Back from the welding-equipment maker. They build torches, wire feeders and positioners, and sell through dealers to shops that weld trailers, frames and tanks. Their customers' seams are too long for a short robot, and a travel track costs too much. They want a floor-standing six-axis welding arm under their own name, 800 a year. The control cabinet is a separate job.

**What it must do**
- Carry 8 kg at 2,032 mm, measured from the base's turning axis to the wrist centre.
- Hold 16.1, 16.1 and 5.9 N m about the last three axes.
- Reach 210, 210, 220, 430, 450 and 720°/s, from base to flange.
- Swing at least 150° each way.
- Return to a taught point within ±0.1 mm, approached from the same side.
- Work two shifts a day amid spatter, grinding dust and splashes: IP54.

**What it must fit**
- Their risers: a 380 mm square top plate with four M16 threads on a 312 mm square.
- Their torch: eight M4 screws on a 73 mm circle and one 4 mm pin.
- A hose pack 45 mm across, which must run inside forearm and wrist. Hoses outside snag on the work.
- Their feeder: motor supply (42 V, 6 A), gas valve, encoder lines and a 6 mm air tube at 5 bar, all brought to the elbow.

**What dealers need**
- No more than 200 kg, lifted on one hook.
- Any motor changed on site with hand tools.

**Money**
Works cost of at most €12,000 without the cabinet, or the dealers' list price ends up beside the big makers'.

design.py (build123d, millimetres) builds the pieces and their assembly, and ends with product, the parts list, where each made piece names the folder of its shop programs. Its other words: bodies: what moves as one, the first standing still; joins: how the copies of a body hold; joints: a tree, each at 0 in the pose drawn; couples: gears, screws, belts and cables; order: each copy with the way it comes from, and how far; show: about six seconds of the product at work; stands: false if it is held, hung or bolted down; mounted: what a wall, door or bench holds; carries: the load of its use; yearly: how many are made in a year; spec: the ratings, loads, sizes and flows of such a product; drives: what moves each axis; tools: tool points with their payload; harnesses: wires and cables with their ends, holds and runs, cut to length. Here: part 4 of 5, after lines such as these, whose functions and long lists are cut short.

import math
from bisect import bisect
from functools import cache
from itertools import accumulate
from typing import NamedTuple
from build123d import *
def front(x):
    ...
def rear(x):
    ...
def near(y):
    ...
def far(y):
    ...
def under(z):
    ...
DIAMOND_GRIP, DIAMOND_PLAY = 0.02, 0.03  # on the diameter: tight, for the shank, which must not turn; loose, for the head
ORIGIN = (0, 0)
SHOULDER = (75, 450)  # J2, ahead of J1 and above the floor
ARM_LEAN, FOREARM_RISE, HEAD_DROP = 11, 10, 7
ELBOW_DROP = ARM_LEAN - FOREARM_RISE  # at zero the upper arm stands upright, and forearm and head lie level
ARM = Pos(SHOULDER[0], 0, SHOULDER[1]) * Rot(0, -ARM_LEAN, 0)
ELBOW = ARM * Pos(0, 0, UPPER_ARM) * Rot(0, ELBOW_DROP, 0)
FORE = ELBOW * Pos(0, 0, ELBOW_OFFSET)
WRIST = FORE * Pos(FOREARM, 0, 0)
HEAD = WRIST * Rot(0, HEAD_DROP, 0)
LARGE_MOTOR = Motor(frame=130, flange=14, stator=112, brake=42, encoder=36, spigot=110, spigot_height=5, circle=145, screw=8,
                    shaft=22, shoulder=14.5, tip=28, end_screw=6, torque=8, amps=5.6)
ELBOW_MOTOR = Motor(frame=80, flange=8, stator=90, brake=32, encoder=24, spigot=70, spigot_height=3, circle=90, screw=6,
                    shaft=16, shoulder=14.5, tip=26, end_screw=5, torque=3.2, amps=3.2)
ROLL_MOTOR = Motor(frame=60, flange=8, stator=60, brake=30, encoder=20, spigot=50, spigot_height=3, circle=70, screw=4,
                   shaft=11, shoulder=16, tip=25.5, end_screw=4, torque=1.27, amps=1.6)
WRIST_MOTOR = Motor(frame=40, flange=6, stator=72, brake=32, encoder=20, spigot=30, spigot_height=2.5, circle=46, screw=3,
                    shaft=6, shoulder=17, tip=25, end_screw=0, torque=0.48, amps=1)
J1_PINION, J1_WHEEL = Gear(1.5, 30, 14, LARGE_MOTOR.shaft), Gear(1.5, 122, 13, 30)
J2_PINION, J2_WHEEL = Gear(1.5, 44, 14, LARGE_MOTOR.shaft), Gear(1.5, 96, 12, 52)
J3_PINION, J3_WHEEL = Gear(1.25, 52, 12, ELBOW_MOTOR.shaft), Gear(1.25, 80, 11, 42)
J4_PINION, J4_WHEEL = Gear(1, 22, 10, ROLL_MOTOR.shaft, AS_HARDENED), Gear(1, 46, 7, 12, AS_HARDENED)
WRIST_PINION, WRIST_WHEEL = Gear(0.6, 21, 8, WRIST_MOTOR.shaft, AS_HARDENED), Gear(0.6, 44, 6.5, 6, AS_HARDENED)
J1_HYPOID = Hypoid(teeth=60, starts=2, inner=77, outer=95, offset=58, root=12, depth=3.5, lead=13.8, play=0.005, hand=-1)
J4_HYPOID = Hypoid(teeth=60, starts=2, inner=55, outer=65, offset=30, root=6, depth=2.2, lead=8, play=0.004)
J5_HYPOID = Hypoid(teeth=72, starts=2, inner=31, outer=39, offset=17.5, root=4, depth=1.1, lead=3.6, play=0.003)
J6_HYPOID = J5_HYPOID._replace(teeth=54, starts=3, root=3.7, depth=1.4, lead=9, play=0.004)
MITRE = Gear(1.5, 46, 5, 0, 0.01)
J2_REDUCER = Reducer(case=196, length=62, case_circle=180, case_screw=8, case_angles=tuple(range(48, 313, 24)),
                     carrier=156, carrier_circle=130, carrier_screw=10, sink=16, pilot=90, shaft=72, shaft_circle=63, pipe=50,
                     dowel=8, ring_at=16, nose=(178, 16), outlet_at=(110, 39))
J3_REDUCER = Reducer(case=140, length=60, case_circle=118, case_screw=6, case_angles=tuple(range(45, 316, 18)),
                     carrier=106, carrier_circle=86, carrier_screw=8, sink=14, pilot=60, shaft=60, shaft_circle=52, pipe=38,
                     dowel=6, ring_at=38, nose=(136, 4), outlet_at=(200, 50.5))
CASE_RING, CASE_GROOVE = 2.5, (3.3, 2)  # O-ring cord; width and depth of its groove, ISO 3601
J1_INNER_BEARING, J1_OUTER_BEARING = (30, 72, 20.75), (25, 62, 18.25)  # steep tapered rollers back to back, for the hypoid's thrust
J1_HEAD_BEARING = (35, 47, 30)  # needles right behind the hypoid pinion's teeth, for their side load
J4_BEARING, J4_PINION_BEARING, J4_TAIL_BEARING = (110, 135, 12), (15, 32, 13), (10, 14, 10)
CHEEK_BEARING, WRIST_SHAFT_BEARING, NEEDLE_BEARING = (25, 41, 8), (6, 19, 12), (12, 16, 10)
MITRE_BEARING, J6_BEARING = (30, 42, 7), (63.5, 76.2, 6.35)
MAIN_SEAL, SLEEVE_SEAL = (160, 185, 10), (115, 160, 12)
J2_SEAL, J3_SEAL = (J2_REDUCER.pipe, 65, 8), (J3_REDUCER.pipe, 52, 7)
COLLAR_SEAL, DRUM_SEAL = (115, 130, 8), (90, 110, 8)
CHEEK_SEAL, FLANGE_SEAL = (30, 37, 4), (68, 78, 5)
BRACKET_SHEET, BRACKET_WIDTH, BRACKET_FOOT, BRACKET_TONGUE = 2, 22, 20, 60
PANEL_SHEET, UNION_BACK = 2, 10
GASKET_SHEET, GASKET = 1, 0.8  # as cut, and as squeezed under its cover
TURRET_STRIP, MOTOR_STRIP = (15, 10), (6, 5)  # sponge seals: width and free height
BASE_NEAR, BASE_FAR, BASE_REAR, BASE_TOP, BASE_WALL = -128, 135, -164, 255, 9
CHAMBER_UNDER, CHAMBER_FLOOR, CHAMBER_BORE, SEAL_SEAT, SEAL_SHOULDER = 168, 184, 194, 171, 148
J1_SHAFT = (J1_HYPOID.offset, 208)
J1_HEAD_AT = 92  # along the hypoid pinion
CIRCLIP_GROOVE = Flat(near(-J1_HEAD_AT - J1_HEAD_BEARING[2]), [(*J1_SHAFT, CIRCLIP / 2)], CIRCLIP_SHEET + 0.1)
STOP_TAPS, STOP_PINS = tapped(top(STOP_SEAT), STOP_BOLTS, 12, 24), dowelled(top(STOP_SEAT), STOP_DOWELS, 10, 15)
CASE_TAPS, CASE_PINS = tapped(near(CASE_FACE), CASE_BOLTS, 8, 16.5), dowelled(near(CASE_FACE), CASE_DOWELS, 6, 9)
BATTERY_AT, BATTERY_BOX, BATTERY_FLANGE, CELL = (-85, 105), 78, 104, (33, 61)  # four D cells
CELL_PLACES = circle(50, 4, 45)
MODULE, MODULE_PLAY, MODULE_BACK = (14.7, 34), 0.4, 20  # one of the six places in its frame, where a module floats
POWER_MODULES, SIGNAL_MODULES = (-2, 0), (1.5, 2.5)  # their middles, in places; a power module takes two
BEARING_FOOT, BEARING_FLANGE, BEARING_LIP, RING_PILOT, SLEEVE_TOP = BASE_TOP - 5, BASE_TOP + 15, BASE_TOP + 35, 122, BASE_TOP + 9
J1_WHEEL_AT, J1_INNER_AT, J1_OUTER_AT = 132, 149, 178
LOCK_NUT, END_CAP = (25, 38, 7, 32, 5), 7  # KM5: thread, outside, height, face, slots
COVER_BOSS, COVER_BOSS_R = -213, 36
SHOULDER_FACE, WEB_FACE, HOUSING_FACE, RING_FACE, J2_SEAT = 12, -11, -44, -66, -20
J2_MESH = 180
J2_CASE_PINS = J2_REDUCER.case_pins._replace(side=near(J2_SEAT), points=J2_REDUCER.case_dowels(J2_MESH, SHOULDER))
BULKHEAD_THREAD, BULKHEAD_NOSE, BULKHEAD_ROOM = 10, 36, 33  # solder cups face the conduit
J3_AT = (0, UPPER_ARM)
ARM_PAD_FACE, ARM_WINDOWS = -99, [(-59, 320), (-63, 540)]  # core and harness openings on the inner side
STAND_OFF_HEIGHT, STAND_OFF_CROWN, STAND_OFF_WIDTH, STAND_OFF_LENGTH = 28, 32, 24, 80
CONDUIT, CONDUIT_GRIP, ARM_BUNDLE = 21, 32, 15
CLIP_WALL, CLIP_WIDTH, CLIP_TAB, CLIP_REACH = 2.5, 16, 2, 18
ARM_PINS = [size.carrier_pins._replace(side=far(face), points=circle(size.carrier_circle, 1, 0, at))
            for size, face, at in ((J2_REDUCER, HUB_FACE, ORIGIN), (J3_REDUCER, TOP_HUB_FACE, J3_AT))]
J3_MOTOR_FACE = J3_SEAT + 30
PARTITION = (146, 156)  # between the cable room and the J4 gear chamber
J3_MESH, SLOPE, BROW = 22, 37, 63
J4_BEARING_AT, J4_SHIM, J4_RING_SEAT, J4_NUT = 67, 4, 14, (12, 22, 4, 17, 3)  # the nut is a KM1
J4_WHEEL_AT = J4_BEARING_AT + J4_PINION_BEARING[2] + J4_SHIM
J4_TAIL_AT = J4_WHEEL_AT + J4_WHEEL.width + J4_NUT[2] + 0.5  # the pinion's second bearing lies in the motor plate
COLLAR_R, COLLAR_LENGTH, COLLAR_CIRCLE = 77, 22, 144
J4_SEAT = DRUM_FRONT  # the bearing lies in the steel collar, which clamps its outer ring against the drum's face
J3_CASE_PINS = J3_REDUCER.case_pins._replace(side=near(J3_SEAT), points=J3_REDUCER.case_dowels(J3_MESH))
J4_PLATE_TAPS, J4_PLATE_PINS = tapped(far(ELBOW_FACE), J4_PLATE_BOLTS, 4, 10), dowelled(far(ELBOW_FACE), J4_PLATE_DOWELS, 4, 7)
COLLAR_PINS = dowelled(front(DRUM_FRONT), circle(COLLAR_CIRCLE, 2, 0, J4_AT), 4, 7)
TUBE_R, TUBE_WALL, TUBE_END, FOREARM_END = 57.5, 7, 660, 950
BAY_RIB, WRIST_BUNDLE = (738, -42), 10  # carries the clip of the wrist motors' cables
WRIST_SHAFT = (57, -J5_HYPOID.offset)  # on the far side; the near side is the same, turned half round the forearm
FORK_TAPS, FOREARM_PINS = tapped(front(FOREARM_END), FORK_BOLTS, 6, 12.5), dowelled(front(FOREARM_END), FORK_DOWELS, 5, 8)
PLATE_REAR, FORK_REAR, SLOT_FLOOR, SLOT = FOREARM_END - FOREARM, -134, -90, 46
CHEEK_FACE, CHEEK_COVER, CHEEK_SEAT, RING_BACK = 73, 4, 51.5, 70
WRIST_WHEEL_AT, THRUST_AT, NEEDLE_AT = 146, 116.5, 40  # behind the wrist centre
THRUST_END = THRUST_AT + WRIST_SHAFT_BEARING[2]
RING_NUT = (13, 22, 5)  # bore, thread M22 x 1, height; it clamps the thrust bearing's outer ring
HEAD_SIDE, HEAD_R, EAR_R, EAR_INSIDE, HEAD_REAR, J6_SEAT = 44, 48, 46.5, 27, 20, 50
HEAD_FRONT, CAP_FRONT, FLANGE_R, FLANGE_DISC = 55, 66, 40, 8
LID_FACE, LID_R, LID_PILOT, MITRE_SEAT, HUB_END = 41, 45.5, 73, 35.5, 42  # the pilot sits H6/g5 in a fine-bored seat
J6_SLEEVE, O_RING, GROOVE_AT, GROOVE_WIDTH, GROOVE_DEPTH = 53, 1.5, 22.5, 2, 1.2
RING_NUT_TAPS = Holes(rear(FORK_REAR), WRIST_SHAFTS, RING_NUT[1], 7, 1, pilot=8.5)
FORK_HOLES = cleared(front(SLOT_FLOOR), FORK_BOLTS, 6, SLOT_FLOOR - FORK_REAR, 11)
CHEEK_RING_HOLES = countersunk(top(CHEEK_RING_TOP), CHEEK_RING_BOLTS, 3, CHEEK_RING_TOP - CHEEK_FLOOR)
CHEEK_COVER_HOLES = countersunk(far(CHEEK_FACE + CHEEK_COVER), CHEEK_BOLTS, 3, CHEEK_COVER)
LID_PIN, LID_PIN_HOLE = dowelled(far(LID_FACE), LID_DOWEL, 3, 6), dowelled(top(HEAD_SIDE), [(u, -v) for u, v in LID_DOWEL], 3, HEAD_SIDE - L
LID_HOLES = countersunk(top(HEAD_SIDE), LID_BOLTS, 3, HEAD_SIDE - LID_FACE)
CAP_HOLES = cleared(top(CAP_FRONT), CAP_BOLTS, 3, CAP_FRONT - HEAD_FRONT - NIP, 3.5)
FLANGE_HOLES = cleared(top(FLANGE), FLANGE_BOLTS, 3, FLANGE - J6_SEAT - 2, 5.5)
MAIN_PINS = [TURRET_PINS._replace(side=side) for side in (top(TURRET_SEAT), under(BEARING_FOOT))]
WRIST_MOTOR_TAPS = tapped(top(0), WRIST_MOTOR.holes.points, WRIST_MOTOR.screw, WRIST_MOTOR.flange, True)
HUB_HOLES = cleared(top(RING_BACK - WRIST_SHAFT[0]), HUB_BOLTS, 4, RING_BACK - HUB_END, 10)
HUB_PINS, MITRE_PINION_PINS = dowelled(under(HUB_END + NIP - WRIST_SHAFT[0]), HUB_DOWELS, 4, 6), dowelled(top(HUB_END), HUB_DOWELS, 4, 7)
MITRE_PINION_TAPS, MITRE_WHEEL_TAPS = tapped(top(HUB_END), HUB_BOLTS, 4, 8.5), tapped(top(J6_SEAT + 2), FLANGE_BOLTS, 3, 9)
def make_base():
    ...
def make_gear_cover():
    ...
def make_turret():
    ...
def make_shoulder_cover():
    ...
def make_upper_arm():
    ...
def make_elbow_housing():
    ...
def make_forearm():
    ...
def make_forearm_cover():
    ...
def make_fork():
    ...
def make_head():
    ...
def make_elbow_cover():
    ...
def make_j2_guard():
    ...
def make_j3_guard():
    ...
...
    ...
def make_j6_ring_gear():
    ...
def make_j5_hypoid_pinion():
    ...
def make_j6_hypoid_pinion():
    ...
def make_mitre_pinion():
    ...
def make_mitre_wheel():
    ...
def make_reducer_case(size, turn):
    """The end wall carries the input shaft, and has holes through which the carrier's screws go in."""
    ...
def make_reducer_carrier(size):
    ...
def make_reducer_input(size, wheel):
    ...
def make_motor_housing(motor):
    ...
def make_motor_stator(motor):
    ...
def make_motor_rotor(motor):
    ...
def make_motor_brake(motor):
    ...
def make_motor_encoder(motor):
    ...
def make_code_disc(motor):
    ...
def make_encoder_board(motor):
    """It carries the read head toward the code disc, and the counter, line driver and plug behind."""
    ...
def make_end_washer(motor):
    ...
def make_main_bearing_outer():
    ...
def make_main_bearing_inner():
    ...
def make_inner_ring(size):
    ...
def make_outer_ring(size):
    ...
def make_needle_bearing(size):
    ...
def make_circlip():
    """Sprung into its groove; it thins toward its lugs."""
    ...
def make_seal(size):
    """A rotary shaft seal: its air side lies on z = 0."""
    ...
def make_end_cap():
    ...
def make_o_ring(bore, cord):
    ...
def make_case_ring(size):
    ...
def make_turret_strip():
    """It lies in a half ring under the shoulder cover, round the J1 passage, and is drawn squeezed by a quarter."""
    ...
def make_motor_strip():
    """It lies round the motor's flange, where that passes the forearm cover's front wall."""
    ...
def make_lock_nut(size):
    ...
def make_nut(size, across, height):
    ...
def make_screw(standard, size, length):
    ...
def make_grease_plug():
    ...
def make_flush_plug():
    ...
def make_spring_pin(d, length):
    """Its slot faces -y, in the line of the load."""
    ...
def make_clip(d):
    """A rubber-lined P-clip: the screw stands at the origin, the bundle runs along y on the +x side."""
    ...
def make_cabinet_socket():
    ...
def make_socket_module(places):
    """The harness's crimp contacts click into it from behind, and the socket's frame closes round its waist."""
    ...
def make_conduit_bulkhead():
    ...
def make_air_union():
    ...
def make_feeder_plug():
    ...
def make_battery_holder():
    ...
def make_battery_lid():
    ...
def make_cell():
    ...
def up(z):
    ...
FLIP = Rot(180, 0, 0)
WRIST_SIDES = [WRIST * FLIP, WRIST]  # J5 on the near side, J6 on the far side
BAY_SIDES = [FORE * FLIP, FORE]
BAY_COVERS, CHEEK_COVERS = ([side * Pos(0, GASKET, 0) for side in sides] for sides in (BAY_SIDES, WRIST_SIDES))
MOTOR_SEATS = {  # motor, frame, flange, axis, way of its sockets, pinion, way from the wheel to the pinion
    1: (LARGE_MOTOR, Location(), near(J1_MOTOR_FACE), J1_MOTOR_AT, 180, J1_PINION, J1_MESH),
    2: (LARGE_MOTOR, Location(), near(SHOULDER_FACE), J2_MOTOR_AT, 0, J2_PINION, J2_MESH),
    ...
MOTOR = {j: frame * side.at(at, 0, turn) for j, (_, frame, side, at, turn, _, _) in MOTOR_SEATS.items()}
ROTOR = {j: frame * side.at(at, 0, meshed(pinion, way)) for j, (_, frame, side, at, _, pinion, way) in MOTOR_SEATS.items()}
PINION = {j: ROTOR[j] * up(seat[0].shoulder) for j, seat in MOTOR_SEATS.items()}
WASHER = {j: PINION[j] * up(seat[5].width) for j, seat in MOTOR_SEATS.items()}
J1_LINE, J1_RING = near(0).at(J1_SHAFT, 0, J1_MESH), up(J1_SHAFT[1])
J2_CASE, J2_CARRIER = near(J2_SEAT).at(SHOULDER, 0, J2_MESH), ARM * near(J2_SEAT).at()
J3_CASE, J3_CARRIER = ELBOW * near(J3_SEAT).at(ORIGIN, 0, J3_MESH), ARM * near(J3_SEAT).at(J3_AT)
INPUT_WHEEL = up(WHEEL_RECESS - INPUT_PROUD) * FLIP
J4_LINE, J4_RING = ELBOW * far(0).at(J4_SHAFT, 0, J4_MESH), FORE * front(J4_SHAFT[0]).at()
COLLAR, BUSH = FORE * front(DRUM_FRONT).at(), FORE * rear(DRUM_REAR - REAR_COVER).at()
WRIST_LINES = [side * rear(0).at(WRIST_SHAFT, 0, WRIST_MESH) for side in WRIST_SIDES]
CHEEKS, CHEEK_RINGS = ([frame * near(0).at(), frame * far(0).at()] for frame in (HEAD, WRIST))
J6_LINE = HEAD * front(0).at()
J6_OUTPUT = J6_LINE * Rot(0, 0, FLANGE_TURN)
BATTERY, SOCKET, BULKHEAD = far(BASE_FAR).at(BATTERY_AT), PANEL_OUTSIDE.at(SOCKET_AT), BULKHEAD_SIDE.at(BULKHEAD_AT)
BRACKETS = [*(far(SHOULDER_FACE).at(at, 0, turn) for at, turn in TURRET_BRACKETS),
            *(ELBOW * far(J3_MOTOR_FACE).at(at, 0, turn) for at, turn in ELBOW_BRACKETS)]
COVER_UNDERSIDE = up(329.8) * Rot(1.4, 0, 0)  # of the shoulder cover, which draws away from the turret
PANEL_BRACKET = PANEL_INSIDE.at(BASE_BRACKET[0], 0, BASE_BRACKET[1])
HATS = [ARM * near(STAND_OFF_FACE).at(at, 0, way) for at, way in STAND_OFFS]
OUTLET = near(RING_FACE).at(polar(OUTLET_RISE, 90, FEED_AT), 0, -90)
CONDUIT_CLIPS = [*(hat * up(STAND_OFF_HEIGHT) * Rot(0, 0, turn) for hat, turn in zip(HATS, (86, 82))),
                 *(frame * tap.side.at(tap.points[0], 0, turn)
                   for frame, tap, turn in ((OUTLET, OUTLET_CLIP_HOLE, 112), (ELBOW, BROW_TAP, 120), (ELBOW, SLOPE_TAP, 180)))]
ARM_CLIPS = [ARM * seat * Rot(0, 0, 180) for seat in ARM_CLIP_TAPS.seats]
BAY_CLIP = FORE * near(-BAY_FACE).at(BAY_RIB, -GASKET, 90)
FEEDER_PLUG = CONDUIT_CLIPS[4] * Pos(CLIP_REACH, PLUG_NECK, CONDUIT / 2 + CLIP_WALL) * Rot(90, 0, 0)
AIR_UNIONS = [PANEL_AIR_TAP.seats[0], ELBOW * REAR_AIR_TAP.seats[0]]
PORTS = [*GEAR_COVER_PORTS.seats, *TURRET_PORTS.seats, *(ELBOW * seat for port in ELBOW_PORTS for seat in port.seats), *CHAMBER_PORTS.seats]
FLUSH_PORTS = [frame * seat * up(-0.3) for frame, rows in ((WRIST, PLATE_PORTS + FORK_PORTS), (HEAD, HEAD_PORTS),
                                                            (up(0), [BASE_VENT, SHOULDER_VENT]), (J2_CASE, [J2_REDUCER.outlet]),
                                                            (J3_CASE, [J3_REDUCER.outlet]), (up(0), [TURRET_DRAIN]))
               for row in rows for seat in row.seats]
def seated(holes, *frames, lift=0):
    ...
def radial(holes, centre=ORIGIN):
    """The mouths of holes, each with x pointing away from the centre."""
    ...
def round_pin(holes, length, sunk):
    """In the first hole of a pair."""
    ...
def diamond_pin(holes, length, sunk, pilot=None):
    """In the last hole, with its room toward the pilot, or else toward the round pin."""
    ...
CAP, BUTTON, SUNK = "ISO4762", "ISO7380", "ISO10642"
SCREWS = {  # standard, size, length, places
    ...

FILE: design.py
    "Fork screw": (CAP, 6, 60, seated(FORK_HOLES, WRIST)),
    "Near cheek screw": (SUNK, 3, 10, seated(CHEEK_COVER_HOLES, CHEEK_COVERS[0])),
    "Far cheek screw": (SUNK, 3, 10, seated(CHEEK_COVER_HOLES, CHEEK_COVERS[1])),
    "Near ring screw": (SUNK, 3, 10, seated(CHEEK_RING_HOLES, CHEEK_RINGS[0])),
    "Far ring screw": (SUNK, 3, 10, seated(CHEEK_RING_HOLES, CHEEK_RINGS[1])),
    "J5 hub screw": (CAP, 4, 25, seated(HUB_HOLES, CHEEKS[0] * up(WRIST_SHAFT[0]))),
    "J6 hub screw": (CAP, 4, 25, seated(HUB_HOLES, CHEEKS[1] * up(WRIST_SHAFT[0]))),
    "Lid screw": (SUNK, 3, 10, seated(LID_HOLES, CHEEKS[1])),
    "Cap screw": (CAP, 3, 16, seated(CAP_HOLES, J6_LINE)),
    "Flange screw": (CAP, 3, 25, seated(FLANGE_HOLES, J6_OUTPUT))}


def screws(name):
    standard, size, length, places = SCREWS[name]
    return [place * make_screw(standard, size, length) for place in places]


if __name__ == "__main__":
    assembly = Compound(children=[
        Location() * make_base(),  # Base-1
        Location() * make_gear_cover(),  # Gear cover-1
        Location() * make_j1_stop(),  # J1 stop-1
        Location() * make_motor_hatch(),  # Motor hatch-1
        Location() * make_hatch_gasket(),  # Hatch gasket-1
        Location() * make_side_panel(),  # Side panel-1
        Location() * make_side_gasket(),  # Side gasket-1
        Location() * make_connector_panel(),  # Connector panel-1
        Location() * make_panel_gasket(),  # Panel gasket-1
        Location() * make_main_bearing_outer(),  # Main bearing outer-1
        Location() * make_main_bearing_inner(),  # Main bearing inner-1
        Location() * make_cable_sleeve(),  # Cable sleeve-1
        Location() * make_turret(),  # Turret-1
        Location() * make_shoulder_cover(),  # Shoulder cover-1
        OUTLET * make_outlet_bracket(),  # Outlet bracket-1
        SOCKET * make_cabinet_socket(),  # Cabinet socket-1
        *[SOCKET * Pos(at * MODULE[0], 0) * make_socket_module(2) for at in POWER_MODULES],  # Power module
        *[SOCKET * Pos(at * MODULE[0], 0) * make_socket_module(1) for at in SIGNAL_MODULES],  # Signal module
        BATTERY * make_battery_holder(),  # Battery holder-1
        BATTERY * make_battery_lid(),  # Battery lid-1
        *[BATTERY * Pos(*at, 3 - CELL[1]) * make_cell() for at in CELL_PLACES],  # Cell
        under(BEARING_LIP).at() * make_seal(MAIN_SEAL),  # Main seal-1
        up(SEAL_SEAT) * make_seal(SLEEVE_SEAL),  # Sleeve seal-1
        J1_RING * make_j1_ring_gear(),  # J1 ring gear-1
        J1_LINE * make_j1_hypoid_pinion(),  # J1 hypoid pinion-1
        J1_LINE * up(J1_HEAD_AT) * make_needle_bearing(J1_HEAD_BEARING),  # J1 head bearing-1
        CIRCLIP_GROOVE.side.at(J1_SHAFT) * make_circlip(),  # Circlip-1
        J1_LINE * up(J1_WHEEL_AT) * make_j1_wheel(),  # J1 wheel-1
        J1_LINE * up(J1_WHEEL_AT + J1_WHEEL.width) * make_j1_shim(),  # J1 shim-1
        J1_LINE * up(J1_INNER_AT) * make_inner_ring(J1_INNER_BEARING),  # J1 large bearing inner-1
        J1_LINE * up(J1_INNER_AT) * make_outer_ring(J1_INNER_BEARING),  # J1 large bearing outer-1
        J1_LINE * up(J1_INNER_AT + J1_INNER_BEARING[2]) * make_j1_spacer(),  # J1 spacer-1
        J1_LINE * up(J1_OUTER_AT) * make_inner_ring(J1_OUTER_BEARING),  # J1 small bearing inner-1
        J1_LINE * up(J1_OUTER_AT) * make_outer_ring(J1_OUTER_BEARING),  # J1 small bearing outer-1
        J1_LINE * up(J1_OUTER_AT + J1_OUTER_BEARING[2]) * make_lock_nut(LOCK_NUT),  # Lock nut-1
        far(COVER_BOSS).at(J1_SHAFT) * make_end_cap(),  # End cap-1
        round_pin(CASE_PINS, 16, 8),  # Gear cover dowel-1
        diamond_pin(CASE_PINS, 16, 8),  # Gear cover diamond pin-1
        *[place * make_grease_plug() for place in PORTS],  # Grease plug
        *[place * make_flush_plug() for place in FLUSH_PORTS],  # Flush plug
        *[place * make_spring_pin(10, 24) for place in seated(STOP_PINS, lift=-14)],  # Stop dowel
        *[diamond_pin(pins, 16, 8, ORIGIN) for pins in MAIN_PINS],  # Turret dowel
        diamond_pin(J2_CASE_PINS, 16, 8, SHOULDER),  # J2 case dowel-1
        ARM * diamond_pin(ARM_PINS[0], 16, 8, ORIGIN),  # J2 carrier dowel-1
        ELBOW * diamond_pin(J3_CASE_PINS, 12, 6, ORIGIN),  # J3 case dowel-1
        ARM * diamond_pin(ARM_PINS[1], 12, 6, J3_AT),  # J3 carrier dowel-1
        J2_CASE * up(J2_REDUCER.ring_at) * make_case_ring(J2_REDUCER),  # J2 O-ring-1
        J3_CASE * up(J3_REDUCER.ring_at) * make_case_ring(J3_REDUCER),  # J3 O-ring-1
        J2_CASE * make_reducer_case(J2_REDUCER, ARM_LEAN - J2_MESH),  # J2 reducer case-1
        J2_CARRIER * make_reducer_carrier(J2_REDUCER),  # J2 reducer carrier-1
        J2_CASE * make_reducer_input(J2_REDUCER, J2_WHEEL),  # J2 reducer input-1
        J2_CASE * INPUT_WHEEL * make_j2_wheel(),  # J2 wheel-1
        J2_CARRIER * make_j2_pipe(),  # J2 pipe-1
        J3_CASE * make_reducer_case(J3_REDUCER, ELBOW_DROP - J3_MESH),  # J3 reducer case-1
        J3_CARRIER * make_reducer_carrier(J3_REDUCER),  # J3 reducer carrier-1
        J3_CASE * make_reducer_input(J3_REDUCER, J3_WHEEL),  # J3 reducer input-1
        J3_CASE * INPUT_WHEEL * make_j3_wheel(),  # J3 wheel-1
        J3_CARRIER * make_j3_pipe(),  # J3 pipe-1
        J2_CARRIER * make_j2_guard(),  # J2 guard-1
        J3_CARRIER * make_j3_guard(),  # J3 guard-1
        near(SHOULDER_FACE - 0.5).at(SHOULDER) * make_seal(J2_SEAL),  # J2 seal-1
        ELBOW * near(J3_MOTOR_FACE - 0.5).at() * make_seal(J3_SEAL),  # J3 seal-1
        *[place * make_long_bracket() for place in (PANEL_BRACKET, BRACKETS[0])],  # Long bracket
        *[place * make_axis_bracket() for place in BRACKETS[1:3]],  # Axis bracket
        BRACKETS[3] * make_tie_bracket(),  # Tie bracket-1
        BULKHEAD * make_conduit_bulkhead(),  # Conduit bulkhead-1
        ARM * make_upper_arm(),  # Upper arm-1
        *[ARM * far(ARM_PAD_FACE).at(at) * make_arm_cover() for at in ARM_WINDOWS],  # Arm cover
        *[place * make_clip(ARM_BUNDLE) for place in ARM_CLIPS],  # Arm clip
        *[place * make_stand_off() for place in HATS],  # Stand-off
        *[place * make_clip(CONDUIT) for place in CONDUIT_CLIPS],  # Conduit clip
        *[place * up(STAND_OFF_HEIGHT - BRACKET_SHEET) * FLIP * make_nut(6, 10, 5.2) for place in HATS],  # Clip nut
        FEEDER_PLUG * make_feeder_plug(),  # Feeder plug-1
        ELBOW * make_elbow_housing(),  # Elbow housing-1
        ELBOW * make_elbow_gasket(),  # Elbow gasket-1
        ELBOW * make_rear_cover(),  # Rear cover-1
        ELBOW * make_j4_motor_plate(),  # J4 motor plate-1
        ELBOW * Pos(0, GASKET, 0) * make_elbow_cover(),  # Elbow cover-1
        ELBOW * round_pin(J4_PLATE_PINS, 12, 6),  # J4 plate dowel-1
        ELBOW * diamond_pin(J4_PLATE_PINS, 12, 6),  # J4 plate diamond pin-1
        J4_RING * make_j4_ring_gear(),  # J4 ring gear-1
        J4_LINE * make_j4_hypoid_pinion(),  # J4 hypoid pinion-1
        J4_LINE * up(J4_BEARING_AT) * make_inner_ring(J4_PINION_BEARING),  # J4 pinion bearing inner-1
        J4_LINE * up(J4_BEARING_AT) * make_outer_ring(J4_PINION_BEARING),  # J4 pinion bearing outer-1
        ELBOW * make_j4_retainer(),  # J4 retainer-1
        J4_LINE * up(J4_WHEEL_AT - J4_SHIM) * make_j4_shim(),  # J4 shim-1
        J4_LINE * up(J4_WHEEL_AT) * make_j4_wheel(),  # J4 wheel-1
        J4_LINE * up(J4_WHEEL_AT + J4_WHEEL.width) * make_lock_nut(J4_NUT),  # J4 nut-1
        J4_LINE * up(J4_TAIL_AT) * make_needle_bearing(J4_TAIL_BEARING),  # J4 tail bearing-1
        FORE * front(J4_SEAT).at() * make_inner_ring(J4_BEARING),  # J4 bearing inner-1
        FORE * front(J4_SEAT).at() * make_outer_ring(J4_BEARING),  # J4 bearing outer-1
        COLLAR * make_collar(),  # Collar-1
        ELBOW * round_pin(COLLAR_PINS, 12, 6),  # Collar dowel-1
        ELBOW * diamond_pin(COLLAR_PINS, 12, 6),  # Collar diamond pin-1
        COLLAR * make_j4_seal_track(),  # J4 seal track-1
        COLLAR * up(COLLAR_LENGTH) * FLIP * make_seal(COLLAR_SEAL),  # Collar seal-1
        FORE * front(PARTITION[0]).at() * make_seal(DRUM_SEAL),  # Drum seal-1
        FORE * make_forearm(),  # Forearm-1
        BAY_CLIP * make_clip(WRIST_BUNDLE),  # Bay clip-1
        *[place * make_forearm_gasket() for place in BAY_SIDES],  # Forearm gasket
        *[place * make_forearm_cover() for place in BAY_COVERS],  # Forearm cover
        FORE * rear(FOREARM_END).at() * make_liner(),  # Liner-1
        BUSH * make_liner_bush(),  # Liner bush-1
        WRIST * make_wrist_plate(),  # Wrist plate-1
        WRIST * make_fork(),  # Fork-1
        FORE * round_pin(FOREARM_PINS, 30, 7),  # Fork dowel-1
        FORE * diamond_pin(FOREARM_PINS, 30, 7),  # Fork diamond pin-1
        *[place * make_wrist_gasket() for place in WRIST_SIDES],  # Wrist gasket
        *[place * make_wrist_cover() for place in CHEEK_COVERS],  # Wrist cover
        WRIST_LINES[0] * make_j5_hypoid_pinion(),  # J5 hypoid pinion-1
        CHEEKS[0] * up(WRIST_SHAFT[0]) * make_j5_ring_gear(),  # J5 ring gear-1
        WRIST_LINES[1] * make_j6_hypoid_pinion(),  # J6 hypoid pinion-1
        CHEEKS[1] * up(WRIST_SHAFT[0]) * make_j6_ring_gear(),  # J6 ring gear-1
        *[place * up(NEEDLE_AT) * make_needle_bearing(NEEDLE_BEARING) for place in WRIST_LINES],  # Needle bearing
        *[place * up(THRUST_AT) * make_inner_ring(WRIST_SHAFT_BEARING) for place in WRIST_LINES],  # Wrist shaft bearing inner
        *[place * up(THRUST_AT) * make_outer_ring(WRIST_SHAFT_BEARING) for place in WRIST_LINES],  # Wrist shaft bearing outer
        *[place * up(THRUST_END) * make_ring_nut() for place in WRIST_LINES],  # Ring nut
        *[place * up(THRUST_END) * make_wrist_spacer() for place in WRIST_LINES],  # Wrist spacer
        *[place * up(WRIST_WHEEL_AT - WRIST_WHEEL.width) * make_wrist_wheel() for place in WRIST_LINES],  # Wrist wheel
        *[place * up(WRIST_WHEEL_AT) * make_nut(6, 10, 3) for place in WRIST_LINES],  # Wrist nut
        *[place * up(CHEEK_SEAT) * make_inner_ring(CHEEK_BEARING) for place in CHEEKS],  # Cheek bearing inner
        *[place * up(CHEEK_SEAT) * make_outer_ring(CHEEK_BEARING) for place in CHEEKS],  # Cheek bearing outer
        *[place * up(SLOT + 1) * make_seal(CHEEK_SEAL) for place in CHEEKS],  # Cheek seal
        *[place * make_cheek_shim() for place in CHEEKS],  # Cheek shim
        *[place * make_cheek_seal_track() for place in CHEEKS],  # Cheek seal track
        *[place * make_cheek_ring() for place in CHEEK_RINGS],  # Cheek ring
        HEAD * make_head(),  # Head-1
        CHEEKS[1] * make_head_lid(),  # Head lid-1
        HEAD * diamond_pin(LID_PIN, 8, 5.2, ORIGIN),  # Lid dowel-1
        CHEEKS[1] * make_mitre_pinion(),  # Mitre pinion-1
        CHEEKS[1] * up(MITRE_SEAT) * make_inner_ring(MITRE_BEARING),  # Mitre bearing inner-1
        CHEEKS[1] * up(MITRE_SEAT) * make_outer_ring(MITRE_BEARING),  # Mitre bearing outer-1
        J6_OUTPUT * make_mitre_wheel(),  # Mitre wheel-1
        J6_LINE * up(GROOVE_AT + GROOVE_WIDTH / 2) * make_o_ring(J6_SLEEVE, O_RING),  # O-ring-1
        J6_LINE * up(J6_SEAT) * make_inner_ring(J6_BEARING),  # J6 bearing inner-1
        J6_LINE * up(J6_SEAT) * make_outer_ring(J6_BEARING),  # J6 bearing outer-1
        J6_LINE * make_head_cap(),  # Head cap-1
        J6_LINE * up(CAP_FRONT) * FLIP * make_seal(FLANGE_SEAL),  # Flange seal-1
        J6_OUTPUT * make_tool_flange(),  # Tool flange-1
        *[MOTOR[j] * make_motor_housing(LARGE_MOTOR) for j in (1, 2)],  # Large motor housing
        *[MOTOR[j] * make_motor_stator(LARGE_MOTOR) for j in (1, 2)],  # Large motor stator
        *[ROTOR[j] * make_motor_rotor(LARGE_MOTOR) for j in (1, 2)],  # Large motor rotor
        *[MOTOR[j] * make_motor_brake(LARGE_MOTOR) for j in (1, 2)],  # Large motor brake
        *[MOTOR[j] * make_motor_encoder(LARGE_MOTOR) for j in (1, 2)],  # Large motor encoder
        *[ROTOR[j] * make_code_disc(LARGE_MOTOR) for j in (1, 2)],  # Large motor code disc
        *[MOTOR[j] * make_encoder_board(LARGE_MOTOR) for j in (1, 2)],  # Large motor encoder board

        *[WASHER[j] * make_end_washer(LARGE_MOTOR) for j in (1, 2)],  # Large motor washer
        MOTOR[3] * make_motor_housing(ELBOW_MOTOR),  # Elbow motor housing-1
        MOTOR[3] * make_motor_stator(ELBOW_MOTOR),  # Elbow motor stator-1
        ROTOR[3] * make_motor_rotor(ELBOW_MOTOR),  # Elbow motor rotor-1
        MOTOR[3] * make_motor_brake(ELBOW_MOTOR),  # Elbow motor brake-1
        MOTOR[3] * make_motor_encoder(ELBOW_MOTOR),  # Elbow motor encoder-1
        ROTOR[3] * make_code_disc(ELBOW_MOTOR),  # Elbow motor code disc-1
        MOTOR[3] * make_encoder_board(ELBOW_MOTOR),  # Elbow motor encoder board-1
        WASHER[3] * make_end_washer(ELBOW_MOTOR),  # Elbow motor washer-1
        MOTOR[4] * make_motor_housing(ROLL_MOTOR),  # Roll motor housing-1
        MOTOR[4] * make_motor_stator(ROLL_MOTOR),  # Roll motor stator-1
        ROTOR[4] * make_motor_rotor(ROLL_MOTOR),  # Roll motor rotor-1
        MOTOR[4] * make_motor_brake(ROLL_MOTOR),  # Roll motor brake-1
        MOTOR[4] * make_motor_encoder(ROLL_MOTOR),  # Roll motor encoder-1
        ROTOR[4] * make_code_disc(ROLL_MOTOR),  # Roll motor code disc-1
        MOTOR[4] * make_encoder_board(ROLL_MOTOR),  # Roll motor encoder board-1
        WASHER[4] * make_end_washer(ROLL_MOTOR),  # Roll motor washer-1
        *[MOTOR[j] * make_motor_housing(WRIST_MOTOR) for j in (5, 6)],  # Wrist motor housing
        *[MOTOR[j] * make_motor_stator(WRIST_MOTOR) for j in (5, 6)],  # Wrist motor stator
        *[ROTOR[j] * make_motor_rotor(WRIST_MOTOR) for j in (5, 6)],  # Wrist motor rotor
        *[MOTOR[j] * make_motor_brake(WRIST_MOTOR) for j in (5, 6)],  # Wrist motor brake
        *[MOTOR[j] * make_motor_encoder(WRIST_MOTOR) for j in (5, 6)],  # Wrist motor encoder
        *[ROTOR[j] * make_code_disc(WRIST_MOTOR) for j in (5, 6)],  # Wrist motor code disc
        *[MOTOR[j] * make_encoder_board(WRIST_MOTOR) for j in (5, 6)],  # Wrist motor encoder board
        PINION[1] * make_j1_pinion(),  # J1 pinion-1
        PINION[2] * make_j2_pinion(),  # J2 pinion-1
        PINION[3] * make_j3_pinion(),  # J3 pinion-1
        PINION[4] * make_j4_pinion(),  # J4 pinion-1
        *[PINION[j] * make_wrist_pinion() for j in (5, 6)],  # Wrist pinion
        J1_LINE * up(J1_WHEEL_AT) * make_key(J1_WHEEL),  # J1 key-1
        J4_LINE * up(J4_WHEEL_AT) * make_key(J4_WHEEL),  # J4 key-1
        *[place * up(WRIST_WHEEL_AT - WRIST_WHEEL.width) * make_key(WRIST_WHEEL) for place in WRIST_LINES],  # Wrist key
        *[place * make_air_union() for place in AIR_UNIONS],  # Air union
        *[CHEEKS[0] * up(WRIST_SHAFT[0]) * place * up(-6) * make_spring_pin(4, 12) for place in radial(HUB_PINS)],  # J5 hub dowel
        *[CHEEKS[1] * up(WRIST_SHAFT[0]) * place * up(-6) * make_spring_pin(4, 12) for place in radial(HUB_PINS)],  # J6 hub dowel
        CONDUIT_CLIPS[2] * up(CLIP_TAB) * Rot(0, 0, 30) * make_nut(6, 10, 5.2),  # Outlet nut-1
        *[ARM * far(ARM_PAD_FACE).at(at) * make_arm_gasket() for at in ARM_WINDOWS],  # Arm gasket
        COVER_UNDERSIDE * make_turret_strip(),  # Turret strip-1
        *[place * make_motor_strip() for place in BAY_SIDES],  # Motor strip
        *screws("Main bearing screw"),  # Main bearing screw
        *screws("Turret screw"),  # Turret screw
        *screws("Stop screw"),  # Stop screw
        *screws("Gear cover screw"),  # Gear cover screw
        *screws("Hatch screw"),  # Hatch screw
        *screws("Side panel screw"),  # Side panel screw
        *screws("Connector panel screw"),  # Connector panel screw
        *screws("Socket screw"),  # Socket screw
        *screws("Earth screw"),  # Earth screw
        *screws("Bonding screw"),  # Bonding screw
        *screws("Battery screw"),  # Battery screw
        *screws("Holder screw"),  # Holder screw
        *screws("Base bracket screw"),  # Base bracket screw
        *screws("Turret bracket screw"),  # Turret bracket screw
        *screws("Elbow bracket screw"),  # Elbow bracket screw
        *screws("J2 case screw"),  # J2 case screw
        *screws("J2 carrier screw"),  # J2 carrier screw
        *screws("J2 wheel screw"),  # J2 wheel screw
        *screws("Outlet screw"),  # Outlet screw
        *screws("Outlet clip screw"),  # Outlet clip screw
        *screws("Shoulder cover screw"),  # Shoulder cover screw
        *screws("Arm cover screw"),  # Arm cover screw
        *screws("Arm clip screw"),  # Arm clip screw
        *screws("Arm earth screw"),  # Arm earth screw
        *screws("Stand-off screw"),  # Stand-off screw
        *screws("Conduit clip screw"),  # Conduit clip screw
        *screws("Elbow clip screw"),  # Elbow clip screw
        *screws("J3 case screw"),  # J3 case screw
        *screws("J3 carrier screw"),  # J3 carrier screw
        *screws("J3 wheel screw"),  # J3 wheel screw
        *screws("Retainer screw"),  # Retainer screw
        *screws("J4 plate screw"),  # J4 plate screw
        *screws("Elbow cover screw"),  # Elbow cover screw
        *screws("Rear cover screw"),  # Rear cover screw
        *screws("Bush screw"),  # Bush screw
        *screws("Collar screw"),  # Collar screw
        *screws("Forearm screw"),  # Forearm screw
        *screws("Near cover screw"),  # Near cover screw
        *screws("Far cover screw"),  # Far cover screw
        *screws("Bay clip screw"),  # Bay clip screw
        *screws("Wrist motor screw"),  # Wrist motor screw
        *screws("Fork screw"),  # Fork screw
        *screws("Near cheek screw"),  # Near cheek screw
        *screws("Far cheek screw"),  # Far cheek screw
        *screws("Near ring screw"),  # Near ring screw
        *screws("Far ring screw"),  # Far ring screw
        *screws("J5 hub screw"),  # J5 hub screw
        *screws("J6 hub screw"),  # J6 hub screw
        *screws("Lid screw"),  # Lid screw
        *screws("Cap screw"),  # Cap screw
        *screws("Flange screw"),  # Flange screw
        *screws("J1 motor screw"),  # J1 motor screw
        *screws("J2 motor screw"),  # J2 motor screw
        *screws("J3 motor screw"),  # J3 motor screw
        *screws("J4 motor screw"),  # J4 motor screw
        *screws("J1 pinion screw"),  # J1 pinion screw
        *screws("J2 pinion screw"),  # J2 pinion screw
        *screws("J3 pinion screw"),  # J3 pinion screw
        *screws("J4 pinion screw"),  # J4 pinion screw
    ])


# ---------------------------------------------------------------- parts list

YELLOW, BLACK, BLACKENED = "#ffe600 paint", "#141416 paint", "blackened steel"
A356, ALLOY, SHEET, S355, GEAR_STEEL = "aluminium A356", "aluminium 6061-T6", "steel DC01", "structural steel S355", "case-hardening steel 16MnCr5"
MOTOR_NAMES = {1: ("Large motor", 1), 2: ("Large motor", 2), 3: ("Elbow motor", 1), 4: ("Roll motor", 1), 5: ("Wrist motor", 1),
               6: ("Wrist motor", 2)}


def made(material, finish, *names, **more):
    return {name: {"folder": name.lower().replace(" ", "_").replace("-", "_"), "material": material, "finish": finish, **more} for name in names}


def bought(what, grams, finish="steel", material="steel", **more):
    return {"bought": what, "grams": grams, "finish": finish, "material": material, **more}


def spot(place, *point):
    return [round(v, 4) for v in (place * Pos(*point or (0, 0, 0))).position]


def way(place, *vector):
    return [round(v, 6) for v in (place * Pos(*vector or (0, 0, 1))).position - place.position]


def thread(d, pitch, length, male=False, place=Location()):
    return {"male": male, "d": d, "pitch": pitch, "from": spot(place), "to": spot(place, 0, 0, length)}


def threads(holes):
    return [thread(holes.d, holes.pitch, -holes.depth, place=seat) for seat in holes.seats]


def bearing(name, what, grams, finish="steel", inner=0.4):
    return {f"{name} {ring}": bought(what, round(share * grams, 1), finish) for ring, share in (("inner", inner), ("outer", 1 - inner))}


def seal(size, grams):
    return bought("rotary shaft seal {}x{}x{} NBR".format(*size), grams, "black rubber", "rubber NBR")


def servo(name, motor, watts, grams):
    what = f"AC servo motor {watts} W 400 V, flange {motor.frame}, with 24 V brake and absolute encoder"
    taps = {"threads": threads(WRIST_MOTOR_TAPS)} if motor is WRIST_MOTOR else {}
    end = {"threads": threads(motor.end_tap)} if motor.end_screw else {}
    return {f"{name} housing": bought(what, round(0.17 * grams), BLACK, "aluminium", **taps),
            f"{name} stator": bought(what, round(0.36 * grams), "copper"),
            f"{name} rotor": bought(what, round(0.22 * grams), **end), f"{name} brake": bought(what, round(0.21 * grams), BLACK),
            f"{name} encoder": bought(what, round(0.032 * grams), "#c0281e plastic", "plastic"),
            f"{name} code disc": bought(what, round(0.002 * grams), "chrome", "glass"),
            f"{name} encoder board": bought(what, round(0.006 * grams), "green plastic", "FR4")}


# A gear maker cuts, hardens and laps each hypoid ring and its pinion as a pair, to these drawings
# Foil shims behind the ring gears and the mitre wheel set their backlash, and are drawn as part of the gears
J1_SET, J4_SET, J5_SET, J6_SET = (f"lapped hypoid gear pair {gears.teeth}:{gears.starts}, ring gear {2 * gears.outer}"
                                  for gears in (J1_HYPOID, J4_HYPOID, J5_HYPOID, J6_HYPOID))
J2_RATIO, J3_RATIO = 63, 81
REDUCER_RATINGS = {2: 800, 3: 300}  # N m, and 2.5 times that in starting and stopping
J2_SET, J3_SET = (f"hollow cycloidal reducer {ratio}:1, case {size.case}x{size.length}, rated {REDUCER_RATINGS[j]} N m, "
                  "with main bearings, seal and grease outlet"
                  for j, ratio, size in ((2, J2_RATIO, J2_REDUCER), (3, J3_RATIO, J3_REDUCER)))
MITRE_SET = f"lapped mitre gear pair, module {MITRE.module}, {MITRE.teeth} teeth"
GROUND_PAIRS = {1: (J1_PINION, J1_WHEEL, 130, 2600), 2: (J2_PINION, J2_WHEEL, 330, 1280), 3: (J3_PINION, J3_WHEEL, 290, 520)}  # and their grams
SOCKET_SET = ("heavy-duty bulkhead socket, size 24 B, with gasket and hinged frame, two crimp modules of 20 poles, 500 V 16 A, "
              "and two of 36 poles, 32 V 4 A")
WRIST_SHAFT_THREAD = [thread(6, 1, 4, True, up(WRIST_WHEEL_AT - 0.4))]
PIECES = {
    **made("ductile iron", BLACK, "Base"), **made("cast iron", BLACK, "Gear cover"), **made("ductile iron", YELLOW, "Turret"),
    **made(A356, YELLOW, "Shoulder cover", "Upper arm", "Elbow housing", "Forearm", "Forearm cover"), **made(A356, BLACK, "Head"),
    **made(A356, BLACK, "Fork", threads=threads(RING_NUT_TAPS)),
    **made("steel C45", "steel", "Ring nut", threads=[thread(RING_NUT[1], RING_NUT_TAPS.pitch, RING_NUT[2], True)]),
    **made("PC-ABS V0", "#141416 plastic", "Elbow cover"),
    **made(ALLOY, BLACK, "Wrist plate", "Wrist cover", "Head cap"), **made(ALLOY, "aluminium", "J4 motor plate", "Head lid"),
    **made("aluminium 5052-H32", BLACK, "Rear cover"), **made("aluminium 5052-H32", YELLOW, "Arm cover"),
    **made(SHEET, BLACK, "Motor hatch", "Side panel", "Stand-off"), **made(S355, BLACK, "Connector panel", "Outlet bracket"),
    **made(S355, "zinc steel", "Tie bracket", "Long bracket", "Axis bracket", "J4 retainer"),
    **made("rubber NBR", "black rubber", "Hatch gasket", "Side gasket", "Panel gasket", "Arm gasket", "Elbow gasket", "Forearm gasket",
           "Wrist gasket"),
    **made("steel C45", BLACKENED, "J1 stop", "Tool flange"), **made("steel C45", BLACK, "Collar"),
    **made("steel C45", "steel", "Cable sleeve", "J2 pipe", "J3 pipe", "J1 shim", "J1 spacer", "J4 shim", "Wrist spacer", "J4 seal track",
           "Cheek seal track", "Cheek shim", "Cheek ring"),
    **made(GEAR_STEEL, "steel", *(f"{joint} {gear}" for joint in ("J4", "Wrist") for gear in ("pinion", "wheel"))),
    **{f"J{j} {gear}": bought(f"spur {gear}, module {size.module}, {size.teeth} teeth, case hardened, flanks ground to ISO 1328 grade 5", grams)
       for j, pair in GROUND_PAIRS.items() for gear, size, grams in zip(("pinion", "wheel"), pair, pair[2:])},
    **made("phenolic laminate", "black plastic", "Liner"), **made("acetal (POM)", "black plastic", "Liner bush", "J2 guard", "J3 guard"),
    **servo("Large motor", LARGE_MOTOR, 2500, 9600), **servo("Elbow motor", ELBOW_MOTOR, 1000, 3700),
    **servo("Roll motor", ROLL_MOTOR, 400, 1600), **servo("Wrist motor", WRIST_MOTOR, 200, 800),
    "Large motor washer": bought("shaft end washer 27 x 2.5 for M6", 10), "Elbow motor washer": bought("shaft end washer 21 x 2.5 for M5", 6),
    "Roll motor washer": bought("shaft end washer 16 x 2.5 for M4", 4),
    "J1 ring gear": bought(J1_SET, 2330),
    "J1 hypoid pinion": bought(J1_SET, 880, threads=[thread(25, 1.5, 10, True, up(J1_OUTER_AT + J1_OUTER_BEARING[2] - 1))]),
    "J4 ring gear": bought(J4_SET, 1810),
    "J4 hypoid pinion": bought(J4_SET, 70, threads=[thread(J4_NUT[0], 1, J4_NUT[2] + 1, True, up(J4_WHEEL_AT + J4_WHEEL.width - 1))]),
    "J5 ring gear": bought(J5_SET, 320), "J5 hypoid pinion": bought(J5_SET, 116, threads=WRIST_SHAFT_THREAD),
    "J6 ring gear": bought(J6_SET, 320), "J6 hypoid pinion": bought(J6_SET, 116, threads=WRIST_SHAFT_THREAD),
    "Mitre pinion": bought(MITRE_SET, 160, threads=threads(MITRE_PINION_TAPS)),
    "Mitre wheel": bought(MITRE_SET, 240, threads=threads(MITRE_WHEEL_TAPS)),
    "J2 reducer case": bought(J2_SET, 4800, YELLOW, threads=threads(J2_REDUCER.case_taps) + threads(J2_REDUCER.outlet)),
    "J2 reducer carrier": bought(J2_SET, 6700),
    "J2 reducer input": bought(J2_SET, 1100, threads=threads(J2_REDUCER.input_taps)),
    "J3 reducer case": bought(J3_SET, 3000, BLACKENED, threads=threads(J3_REDUCER.case_taps) + threads(J3_REDUCER.outlet)),
    "J3 reducer carrier": bought(J3_SET, 2400, BLACKENED),
    "J3 reducer input": bought(J3_SET, 800, threads=threads(J3_REDUCER.input_taps)),
    **bearing("Main bearing", "preloaded crossed roller bearing 110x232x50 with mounting holes", 7200, BLACKENED),
    **bearing("J4 bearing", "preloaded crossed roller bearing 110x135x12", 400),
    **bearing("J1 large bearing", "tapered roller bearing 31306, 30x72x20.75", 390),
    **bearing("J1 small bearing", "tapered roller bearing 31305, 25x62x18.25", 260),
    **bearing("J4 pinion bearing", "double-row angular contact bearing 3002, 15x32x13", 45),
    **bearing("Cheek bearing", "preloaded crossed roller bearing 25x41x8", 50),
    **bearing("Wrist shaft bearing", "double-direction angular thrust bearing ZKLN0619, 6x19x12", 20, inner=0.24),
    **bearing("Mitre bearing", "sealed ball bearing 6806-2RS C3, 30x42x7", 25),
    **bearing("J6 bearing", "preloaded thin-section four-point bearing KA025, 63.5x76.2x6.35", 59),
    "J1 key": bought("parallel key DIN 6885 B 8x7x12", 5), "J4 key": bought("parallel key DIN 6885 B 4x4x6", 0.8),
    "Wrist key": bought("parallel key DIN 6885 B 2x2x6", 0.2),
    "Needle bearing": bought("drawn cup needle bearing HK1210", 4.6), "J4 tail bearing": bought("drawn cup needle bearing HK1010", 4.1),
    "J1 head bearing": bought("needle roller bearing RNA6906, 35x47x30", 130),
    "Circlip": bought("bore circlip DIN 472 47 x 1.75, groove 49.5 x 1.85", 6.5, BLACKENED, "spring steel", flexible=True),
    "Main seal": seal(MAIN_SEAL, 110), "Sleeve seal": seal(SLEEVE_SEAL, 170), "J2 seal": seal(J2_SEAL, 18), "J3 seal": seal(J3_SEAL, 12),
    "Collar seal": seal(COLLAR_SEAL, 45), "Drum seal": seal(DRUM_SEAL, 48), "Cheek seal": seal(CHEEK_SEAL, 3), "Flange seal": seal(FLANGE_SEAL, 10),
    **{name: bought("self-adhesive EPDM sponge strip {}x{}".format(*size), 1, "black rubber", "foam")
       for name, size in (("Turret strip", TURRET_STRIP), ("Motor strip", MOTOR_STRIP))},
    "End cap": bought("sealing end cap 62x7 NBR", 24, "black rubber", "rubber NBR"), "O-ring": {"bought": f"ORING {J6_SLEEVE}x{O_RING}"},
    **{f"J{j} O-ring": {"bought": f"ORING {size.case - 2 * CASE_GROOVE[1]}x{CASE_RING}"} for j, size in ((2, J2_REDUCER), (3, J3_REDUCER))},
    "Lock nut": bought("self-locking shaft nut KM5, M25x1.5", 25, threads=[thread(25, 1.5, LOCK_NUT[2])]),
    "J4 nut": bought("self-locking shaft nut KM1, M12x1", 7, threads=[thread(J4_NUT[0], 1, J4_NUT[2])]),
    "Wrist nut": {"bought": "ISO4035 M6"}, "Clip nut": {"bought": "ISO4032 M6"},
    "Outlet nut": {"bought": "ISO4032 M6"},
    "Gear cover dowel": {"bought": "ISO2338 6x16"}, "Fork dowel": {"bought": "ISO2338 5x30"},
    **{name: {"bought": "ISO2338 4x12"} for name in ("J4 plate dowel", "Collar dowel")},
    **{name: bought(f"diamond dowel pin {size}, shank {DIAMOND_GRIP} over, hardened and ground", grams) for size, grams, *names in (
        ("8 x 16", 5, "Turret dowel", "J2 case dowel", "J2 carrier dowel"), ("6 x 12", 2.1, "J3 case dowel", "J3 carrier dowel"),
        ("6 x 16", 2.8, "Gear cover diamond pin"), ("5 x 30", 3.2, "Fork diamond pin"),
        ("4 x 12", 0.9, "J4 plate diamond pin", "Collar diamond pin"), ("3 x 8", 0.4, "Lid dowel")) for name in names},
    **{name: bought(f"slotted spring pin ISO 8752 {size}, heavy duty", grams, "oiled spring steel", "spring steel")
       for name, size, grams in (("Stop dowel", "10 x 24", 8.8), ("J5 hub dowel", "4 x 12", 0.7), ("J6 hub dowel", "4 x 12", 0.7))},
    "Grease plug": bought("screw plug DIN 908 M10x1", 7, "zinc steel", threads=[thread(10, 1, -8, True)]),
    "Flush plug": bought("screw plug DIN 906 M8x1", 2, BLACKENED, threads=[thread(8, 1, -8, True)]),
    "Bay clip": bought("rubber-lined P-clip 10", 8, "black rubber"),
    "Arm clip": bought("rubber-lined P-clip 15", 10, "black rubber"), "Conduit clip": bought("rubber-lined P-clip 21", 14, "black rubber"),
    "Cabinet socket": bought(SOCKET_SET, 300, "grey paint", "aluminium"),
    "Power module": bought(SOCKET_SET, 42, "grey plastic", "plastic"), "Signal module": bought(SOCKET_SET, 18, "grey plastic", "plastic"),
    "Conduit bulkhead": bought("conduit bulkhead M25 with M17 socket and solder cups, 4 power and 8 signal poles", 60, "black plastic", "plastic",
                               threads=[thread(25, 1.5, -BULKHEAD_THREAD, True)]),
    "Air union": bought("push-in bulkhead union M12x1 for 6 mm tube", 14, "chrome", "brass", threads=[thread(12, 1, -UNION_BACK, True)]),
    "Feeder plug": bought("circular cable socket M17, 4 power and 8 signal poles", 55, "black plastic", "plastic"),
    "Battery holder": bought("panel battery box for four D cells, 6 V, with gasket and 0.5 A fuse", 150, "black plastic", "plastic"),
    "Battery lid": bought("lid of the battery box", 35, "black plastic", "plastic"), "Cell": bought("alkaline D cell LR20 1.5 V", 140),
    **{name: {"bought": f"{standard} M{size}x{length}",
              "finish": "zinc steel" if name in ("Bonding screw", "Earth screw", "Arm earth screw") else BLACKENED}
       for name, (standard, size, length, _) in SCREWS.items()}}
COUNTS = {**{name: len(row[3]) for name, row in SCREWS.items()}, **dict.fromkeys(["Cell", "J5 hub dowel", "J6 hub dowel"], 4),
          **dict.fromkeys(["Arm cover", "Arm clip", "Stand-off", "Clip nut",
                           "Forearm cover", "Wrist cover", "Needle bearing", "Arm gasket", "Forearm gasket", "Wrist gasket", "Motor strip",
                           "Air union", "Cheek seal", "Cheek bearing outer", "Wrist shaft bearing outer", "Wrist spacer",
                           "Wrist wheel", "Wrist key", "Wrist nut", "Cheek ring", "Stop dowel", "Turret dowel",
                           "Ring nut", "Power module", "Signal module"], 2)}


def copies(*names):
    """Every copy of the pieces named; a single copy or a group stands for itself."""
    return [copy for name in names for copy in ([f"{name}-{k + 1}" for k in range(COUNTS.get(name, 1))] if name in PIECES else [name])]


def motor_parts(j, *parts):
    name, copy = MOTOR_NAMES[j]
    return [f"{name} {part}-{copy}" for part in parts or ("housing", "stator", "brake", "encoder", "encoder board")]


def rings(name, copy=1):
    return [f"{name} inner-{copy}", f"{name} outer-{copy}"]


# ---------------------------------------------------------------- links, joints and drives

PINIONS = {j: f"J{j} pinion-1" if j < 5 else f"Wrist pinion-{j - 4}" for j in MOTOR}
WHEELS = {j: name.replace("pinion", "wheel") for j, name in PINIONS.items()}
BODIES = {
    "base": ["Base-1"],
    "turret": copies("Turret", "Shoulder cover", "Main bearing inner", "Cable sleeve", "J1 ring gear", "Turret screw", "J2 reducer case", "J2 seal",
                     "J2 case screw", "Long bracket-2", "Axis bracket-1", "Turret bracket screw", "Conduit bulkhead", "Grease plug-3", "Grease plug-4",
                     "Shoulder cover screw", "Outlet bracket", "Outlet screw", "Conduit clip-3", "Outlet clip screw", "Outlet nut", "Turret strip",
                     "Turret dowel", "J2 case dowel", "J2 O-ring", "Flush plug-12", "Flush plug-13", "Flush plug-15", "J2 motor screw",
                     *motor_parts(2)),
    "upper arm": copies("Upper arm", "J2 reducer carrier", "J3 reducer carrier", "J2 pipe", "J3 pipe", "J2 carrier screw", "J3 carrier screw",
                        "Arm gasket", "Arm cover", "Arm cover screw", "Arm earth screw", "Arm clip", "Arm clip screw", "Stand-off", "Stand-off screw",
                        "Conduit clip-1", "Conduit clip-2", "Conduit clip screw", "Clip nut", "J2 carrier dowel", "J3 carrier dowel",
                        "J2 guard", "J3 guard"),
    "elbow": copies("Elbow housing", "Elbow cover", "Elbow cover screw", "Rear cover", "Rear cover screw", "Liner bush", "Bush screw",
                    "J3 reducer case", "J3 seal", "J3 case screw", "Axis bracket-2", "Tie bracket-1", "Elbow bracket screw",
                    *(f"Grease plug-{k}" for k in range(5, 9)), "Conduit clip-4", "Conduit clip-5", "Elbow clip screw", "Feeder plug", "Air union-2",
                    "Elbow gasket", "J4 retainer", "Retainer screw", "J4 motor plate", "J4 plate dowel", "J4 plate screw", "J4 pinion bearing outer",
                    "J4 bearing outer", "Collar", "Collar seal", "Collar screw", "Drum seal", "J3 motor screw", "J4 motor screw", *motor_parts(3),
                    *motor_parts(4), "J3 case dowel", "J3 O-ring", "J4 tail bearing", "Collar dowel", "Flush plug-14",
                    "J4 plate diamond pin", "Collar diamond pin"),
    "forearm": copies("Forearm", "J4 ring gear", "J4 bearing inner", "Forearm screw", "Forearm cover", "Near cover screw", "Far cover screw", "Liner",
                      "Wrist plate", "Fork", "Fork dowel", "Fork diamond pin", "Fork screw", "Wrist cover",
                      "Near cheek screw", "Far cheek screw", "Needle bearing",
                      "Wrist shaft bearing outer", "Cheek bearing outer", "Cheek seal", "Motor strip", "Forearm gasket", "Wrist gasket", "Bay clip",
                      "Bay clip screw", "Wrist motor screw", *motor_parts(5), *motor_parts(6), "J4 seal track", "Cheek ring", "Near ring screw",
                      "Far ring screw", "Ring nut", *(f"Flush plug-{k}" for k in range(1, 9))),
    "head": copies("Head", "Head lid", "Lid screw", "Head cap", "Cap screw", "Flange seal", "J5 ring gear", "J5 hub screw", "J5 hub dowel",
                   "Cheek bearing inner-1", "Mitre bearing outer", "J6 bearing outer", "O-ring", "Cheek seal track-1", "Flush plug-9", "Flush plug-10",
                   "Cheek shim-1", "Lid dowel"),
    "flange": copies("Tool flange", "Flange screw", "Mitre wheel", "J6 bearing inner"),
    "J6 cross shaft": copies("J6 ring gear", "J6 hub screw", "J6 hub dowel", "Cheek bearing inner-2", "Cheek seal track-2", "Mitre pinion",
                             "Mitre bearing inner", "Cheek shim-2"),
    "J1 shaft": copies("J1 hypoid pinion", "J1 key", "J1 wheel", "J1 shim", "J1 spacer", "J1 large bearing inner", "J1 small bearing inner",
                       "Lock nut"),
    **{f"J{j} shaft": copies(f"J{j} reducer input", f"J{j} wheel", f"J{j} wheel screw") for j in (2, 3)},
    "J4 shaft": copies("J4 hypoid pinion", "J4 pinion bearing inner", "J4 shim", "J4 key", "J4 wheel", "J4 nut"),
    **{f"J{j} shaft": [f"J{j} hypoid pinion-1", *(f"Wrist {part}-{j - 4}" for part in ("shaft bearing inner", "spacer", "key", "wheel", "nut"))]
       for j in (5, 6)},
    **{f"J{j} rotor": [*motor_parts(j, "rotor", "code disc", "washer"), PINIONS[j], f"J{j} pinion screw-1"] for j in (1, 2, 3, 4)},
    **{f"J{j} rotor": [*motor_parts(j, "rotor", "code disc"), PINIONS[j]] for j in (5, 6)}}

# Seals, round dowels, spring pins and inner rings grip by their catalogue oversize, and are drawn at the size of their seats
PRESSED = {  # the seat, and what is pressed into it or onto it
    "Base": ["Sleeve seal", "J1 head bearing", "Gear cover dowel", "Gear cover diamond pin", "Stop dowel"],
    "Gear cover": ["End cap", "J1 large bearing outer", "J1 small bearing outer"],
    "Main bearing outer": ["Main seal"], "Main bearing inner": ["Cable sleeve", "Turret dowel"],
    "Turret": ["J2 seal", "J2 case dowel"], "J2 reducer carrier": ["J2 pipe"], "J3 reducer carrier": ["J3 pipe"],
    "Upper arm": ["J2 carrier dowel", "J3 carrier dowel"],
    "Elbow housing": ["J3 seal", "J3 case dowel", "Drum seal", "J4 plate dowel", "J4 pinion bearing outer", "Collar dowel",
                      "J4 plate diamond pin", "Collar diamond pin"],
    "J4 motor plate": ["J4 tail bearing"], "Collar": ["Collar seal"], "Forearm": ["Fork dowel", "Fork diamond pin"],
    "Fork": ["Needle bearing", "Wrist shaft bearing outer", "Cheek bearing outer", "Cheek seal"],
    "Head": ["J6 bearing outer", "Lid dowel"], "Head cap": ["Flange seal"],
    "Mitre pinion": ["Mitre bearing inner"], "J5 ring gear": ["J5 hub dowel"], "J6 ring gear": ["J6 hub dowel"]}
BONDED = {  # epoxy on the liner, retaining compound under the seal track and the keyed wrist pinions, and the sponge strips' own backing
    "Liner-1": "Forearm-1", "J4 seal track-1": "Forearm-1", "Turret strip-1": "Shoulder cover-1",
    **{f"{part}-{k}": f"Wrist motor {seat}-{k}" for part, seat in (("Wrist pinion", "rotor"), ("Motor strip", "housing")) for k in (1, 2)}}


def hinge(name, on, moves, place, *limits):
    return {"name": name, "type": "hinge", "on": on, "moves": moves, "at": spot(place), "axis": way(place),
            **({"range": list(limits)} if limits else {})}


AXES = [hinge("J1", "base", "turret", up(BASE_TOP), -170, 170),
        hinge("J2", "turret", "upper arm", J2_CASE * FLIP, ARM_LEAN - 90, ARM_LEAN + 145),
        hinge("J3", "upper arm", "elbow", J3_CASE, ELBOW_DROP - 90, ELBOW_DROP + 220),
        hinge("J4", "elbow", "forearm", COLLAR, -190, 190),
        hinge("J5", "forearm", "head", CHEEKS[0], HEAD_DROP - 180, HEAD_DROP + 180),
        hinge("J6", "head", "flange", J6_LINE, -450, 450)]
EFFICIENCY = 0.75
PEAKS = {1: 1000, 2: 1800, 3: 750, 4: 80, 5: 40, 6: 25}  # N m: the amplifiers' limits, set to what gears, keys and bearings bear, and J1's to the upper arm
TRAINS = {  # link that carries the motor, second shaft, its wheel, ratio of the second stage, its input and output, degrees a second
    1: ("base", J1_LINE, J1_WHEEL, -J1_HYPOID.ratio, "J1 hypoid pinion-1", "J1 ring gear-1", 210),
    2: ("turret", J2_CASE, J2_WHEEL, J2_RATIO, "J2 reducer input-1", "J2 reducer carrier-1", 210),
    3: ("elbow", J3_CASE, J3_WHEEL, J3_RATIO, "J3 reducer input-1", "J3 reducer carrier-1", 220),
    4: ("elbow", J4_LINE * FLIP, J4_WHEEL, J4_HYPOID.ratio, "J4 hypoid pinion-1", "J4 ring gear-1", 430),
    5: ("forearm", WRIST_LINES[0] * FLIP, WRIST_WHEEL, J5_HYPOID.ratio, "J5 hypoid pinion-1", "J5 ring gear-1", 450),
    6: ("forearm", WRIST_LINES[1] * FLIP, WRIST_WHEEL, J6_HYPOID.ratio, "J6 hypoid pinion-1", "J6 ring gear-1", 720)}
JOINTS = [*AXES, hinge("J6 cross shaft", "head", "J6 cross shaft", CHEEKS[1])]
# The J6 ring gear meshes in the fork, so its pinion and motor turn with J5 too: 18 x (cross shaft - J5), which the controller sums
COUPLES = [{"follows": "J6 cross shaft", "drive": "J6", "ratio": -1, "between": ["Mitre pinion-1", "Mitre wheel-1"]}]
DRIVES = []
for j, (link, shaft, wheel, ratio, fast, slow, speed) in TRAINS.items():
    spur = wheel.teeth / MOTOR_SEATS[j][5].teeth
    rated = min(MOTOR_SEATS[j][0].torque * spur * abs(ratio) * EFFICIENCY, REDUCER_RATINGS.get(j, PEAKS[j]))
    JOINTS += [hinge(f"J{j} shaft", link, f"J{j} shaft", shaft), hinge(f"J{j} rotor", link, f"J{j} rotor", ROTOR[j])]
    COUPLES += [{"follows": f"J{j} shaft", "drive": "J6 cross shaft" if j == 6 else f"J{j}", "ratio": ratio, "between": [fast, slow],
                 **({"unit": True} if j in REDUCER_RATINGS else {})},
                {"follows": f"J{j} rotor", "drive": f"J{j} shaft", "ratio": -spur, "between": [PINIONS[j], WHEELS[j]]}]
    DRIVES += [{"joint": f"J{j}", "by": motor_parts(j, "stator", "rotor"), "rated": math.floor(rated), "peak": PEAKS[j], "speed": speed,
                "brake": True, **({"with": "J5"} if j == 6 else {})}]


# ---------------------------------------------------------------- order of assembly

def put(*names, out=None, travel=300):
    """A step: the pieces come down the z axis of the place out."""
    return {"put": copies(*names), **({"from": way(out), "travel": travel} if out is not None else {})}


def stack(out, *names, travel=300):
    return [put(*([name] if isinstance(name, str) else name), out=out, travel=travel) for name in names]


def screw_in(*names):
    return [put(name, out=SCREWS[name][3][0], travel=SCREWS[name][2] + 60) for name in names]


def group(name, *steps):
    return {"group": name, "steps": list(steps)}


def motor_group(j):
    fastening = [*motor_parts(j, "washer"), f"J{j} pinion screw"] if j < 5 else []
    return group(f"J{j} motor", put(*motor_parts(j), *motor_parts(j, "rotor", "code disc")), *stack(ROTOR[j], PINIONS[j], *fastening, travel=40))


ABOVE, BELOW, NEAR, FAR = Location(), FLIP, near(0).at(), far(0).at()
AHEAD, BEHIND, SIDEWAYS = COLLAR, BUSH, front(0).at()
ORDER = [
    put("Base"),
    *stack(ABOVE, "Sleeve seal", "Stop dowel"), *stack(NEAR, "J1 head bearing", "Circlip"),
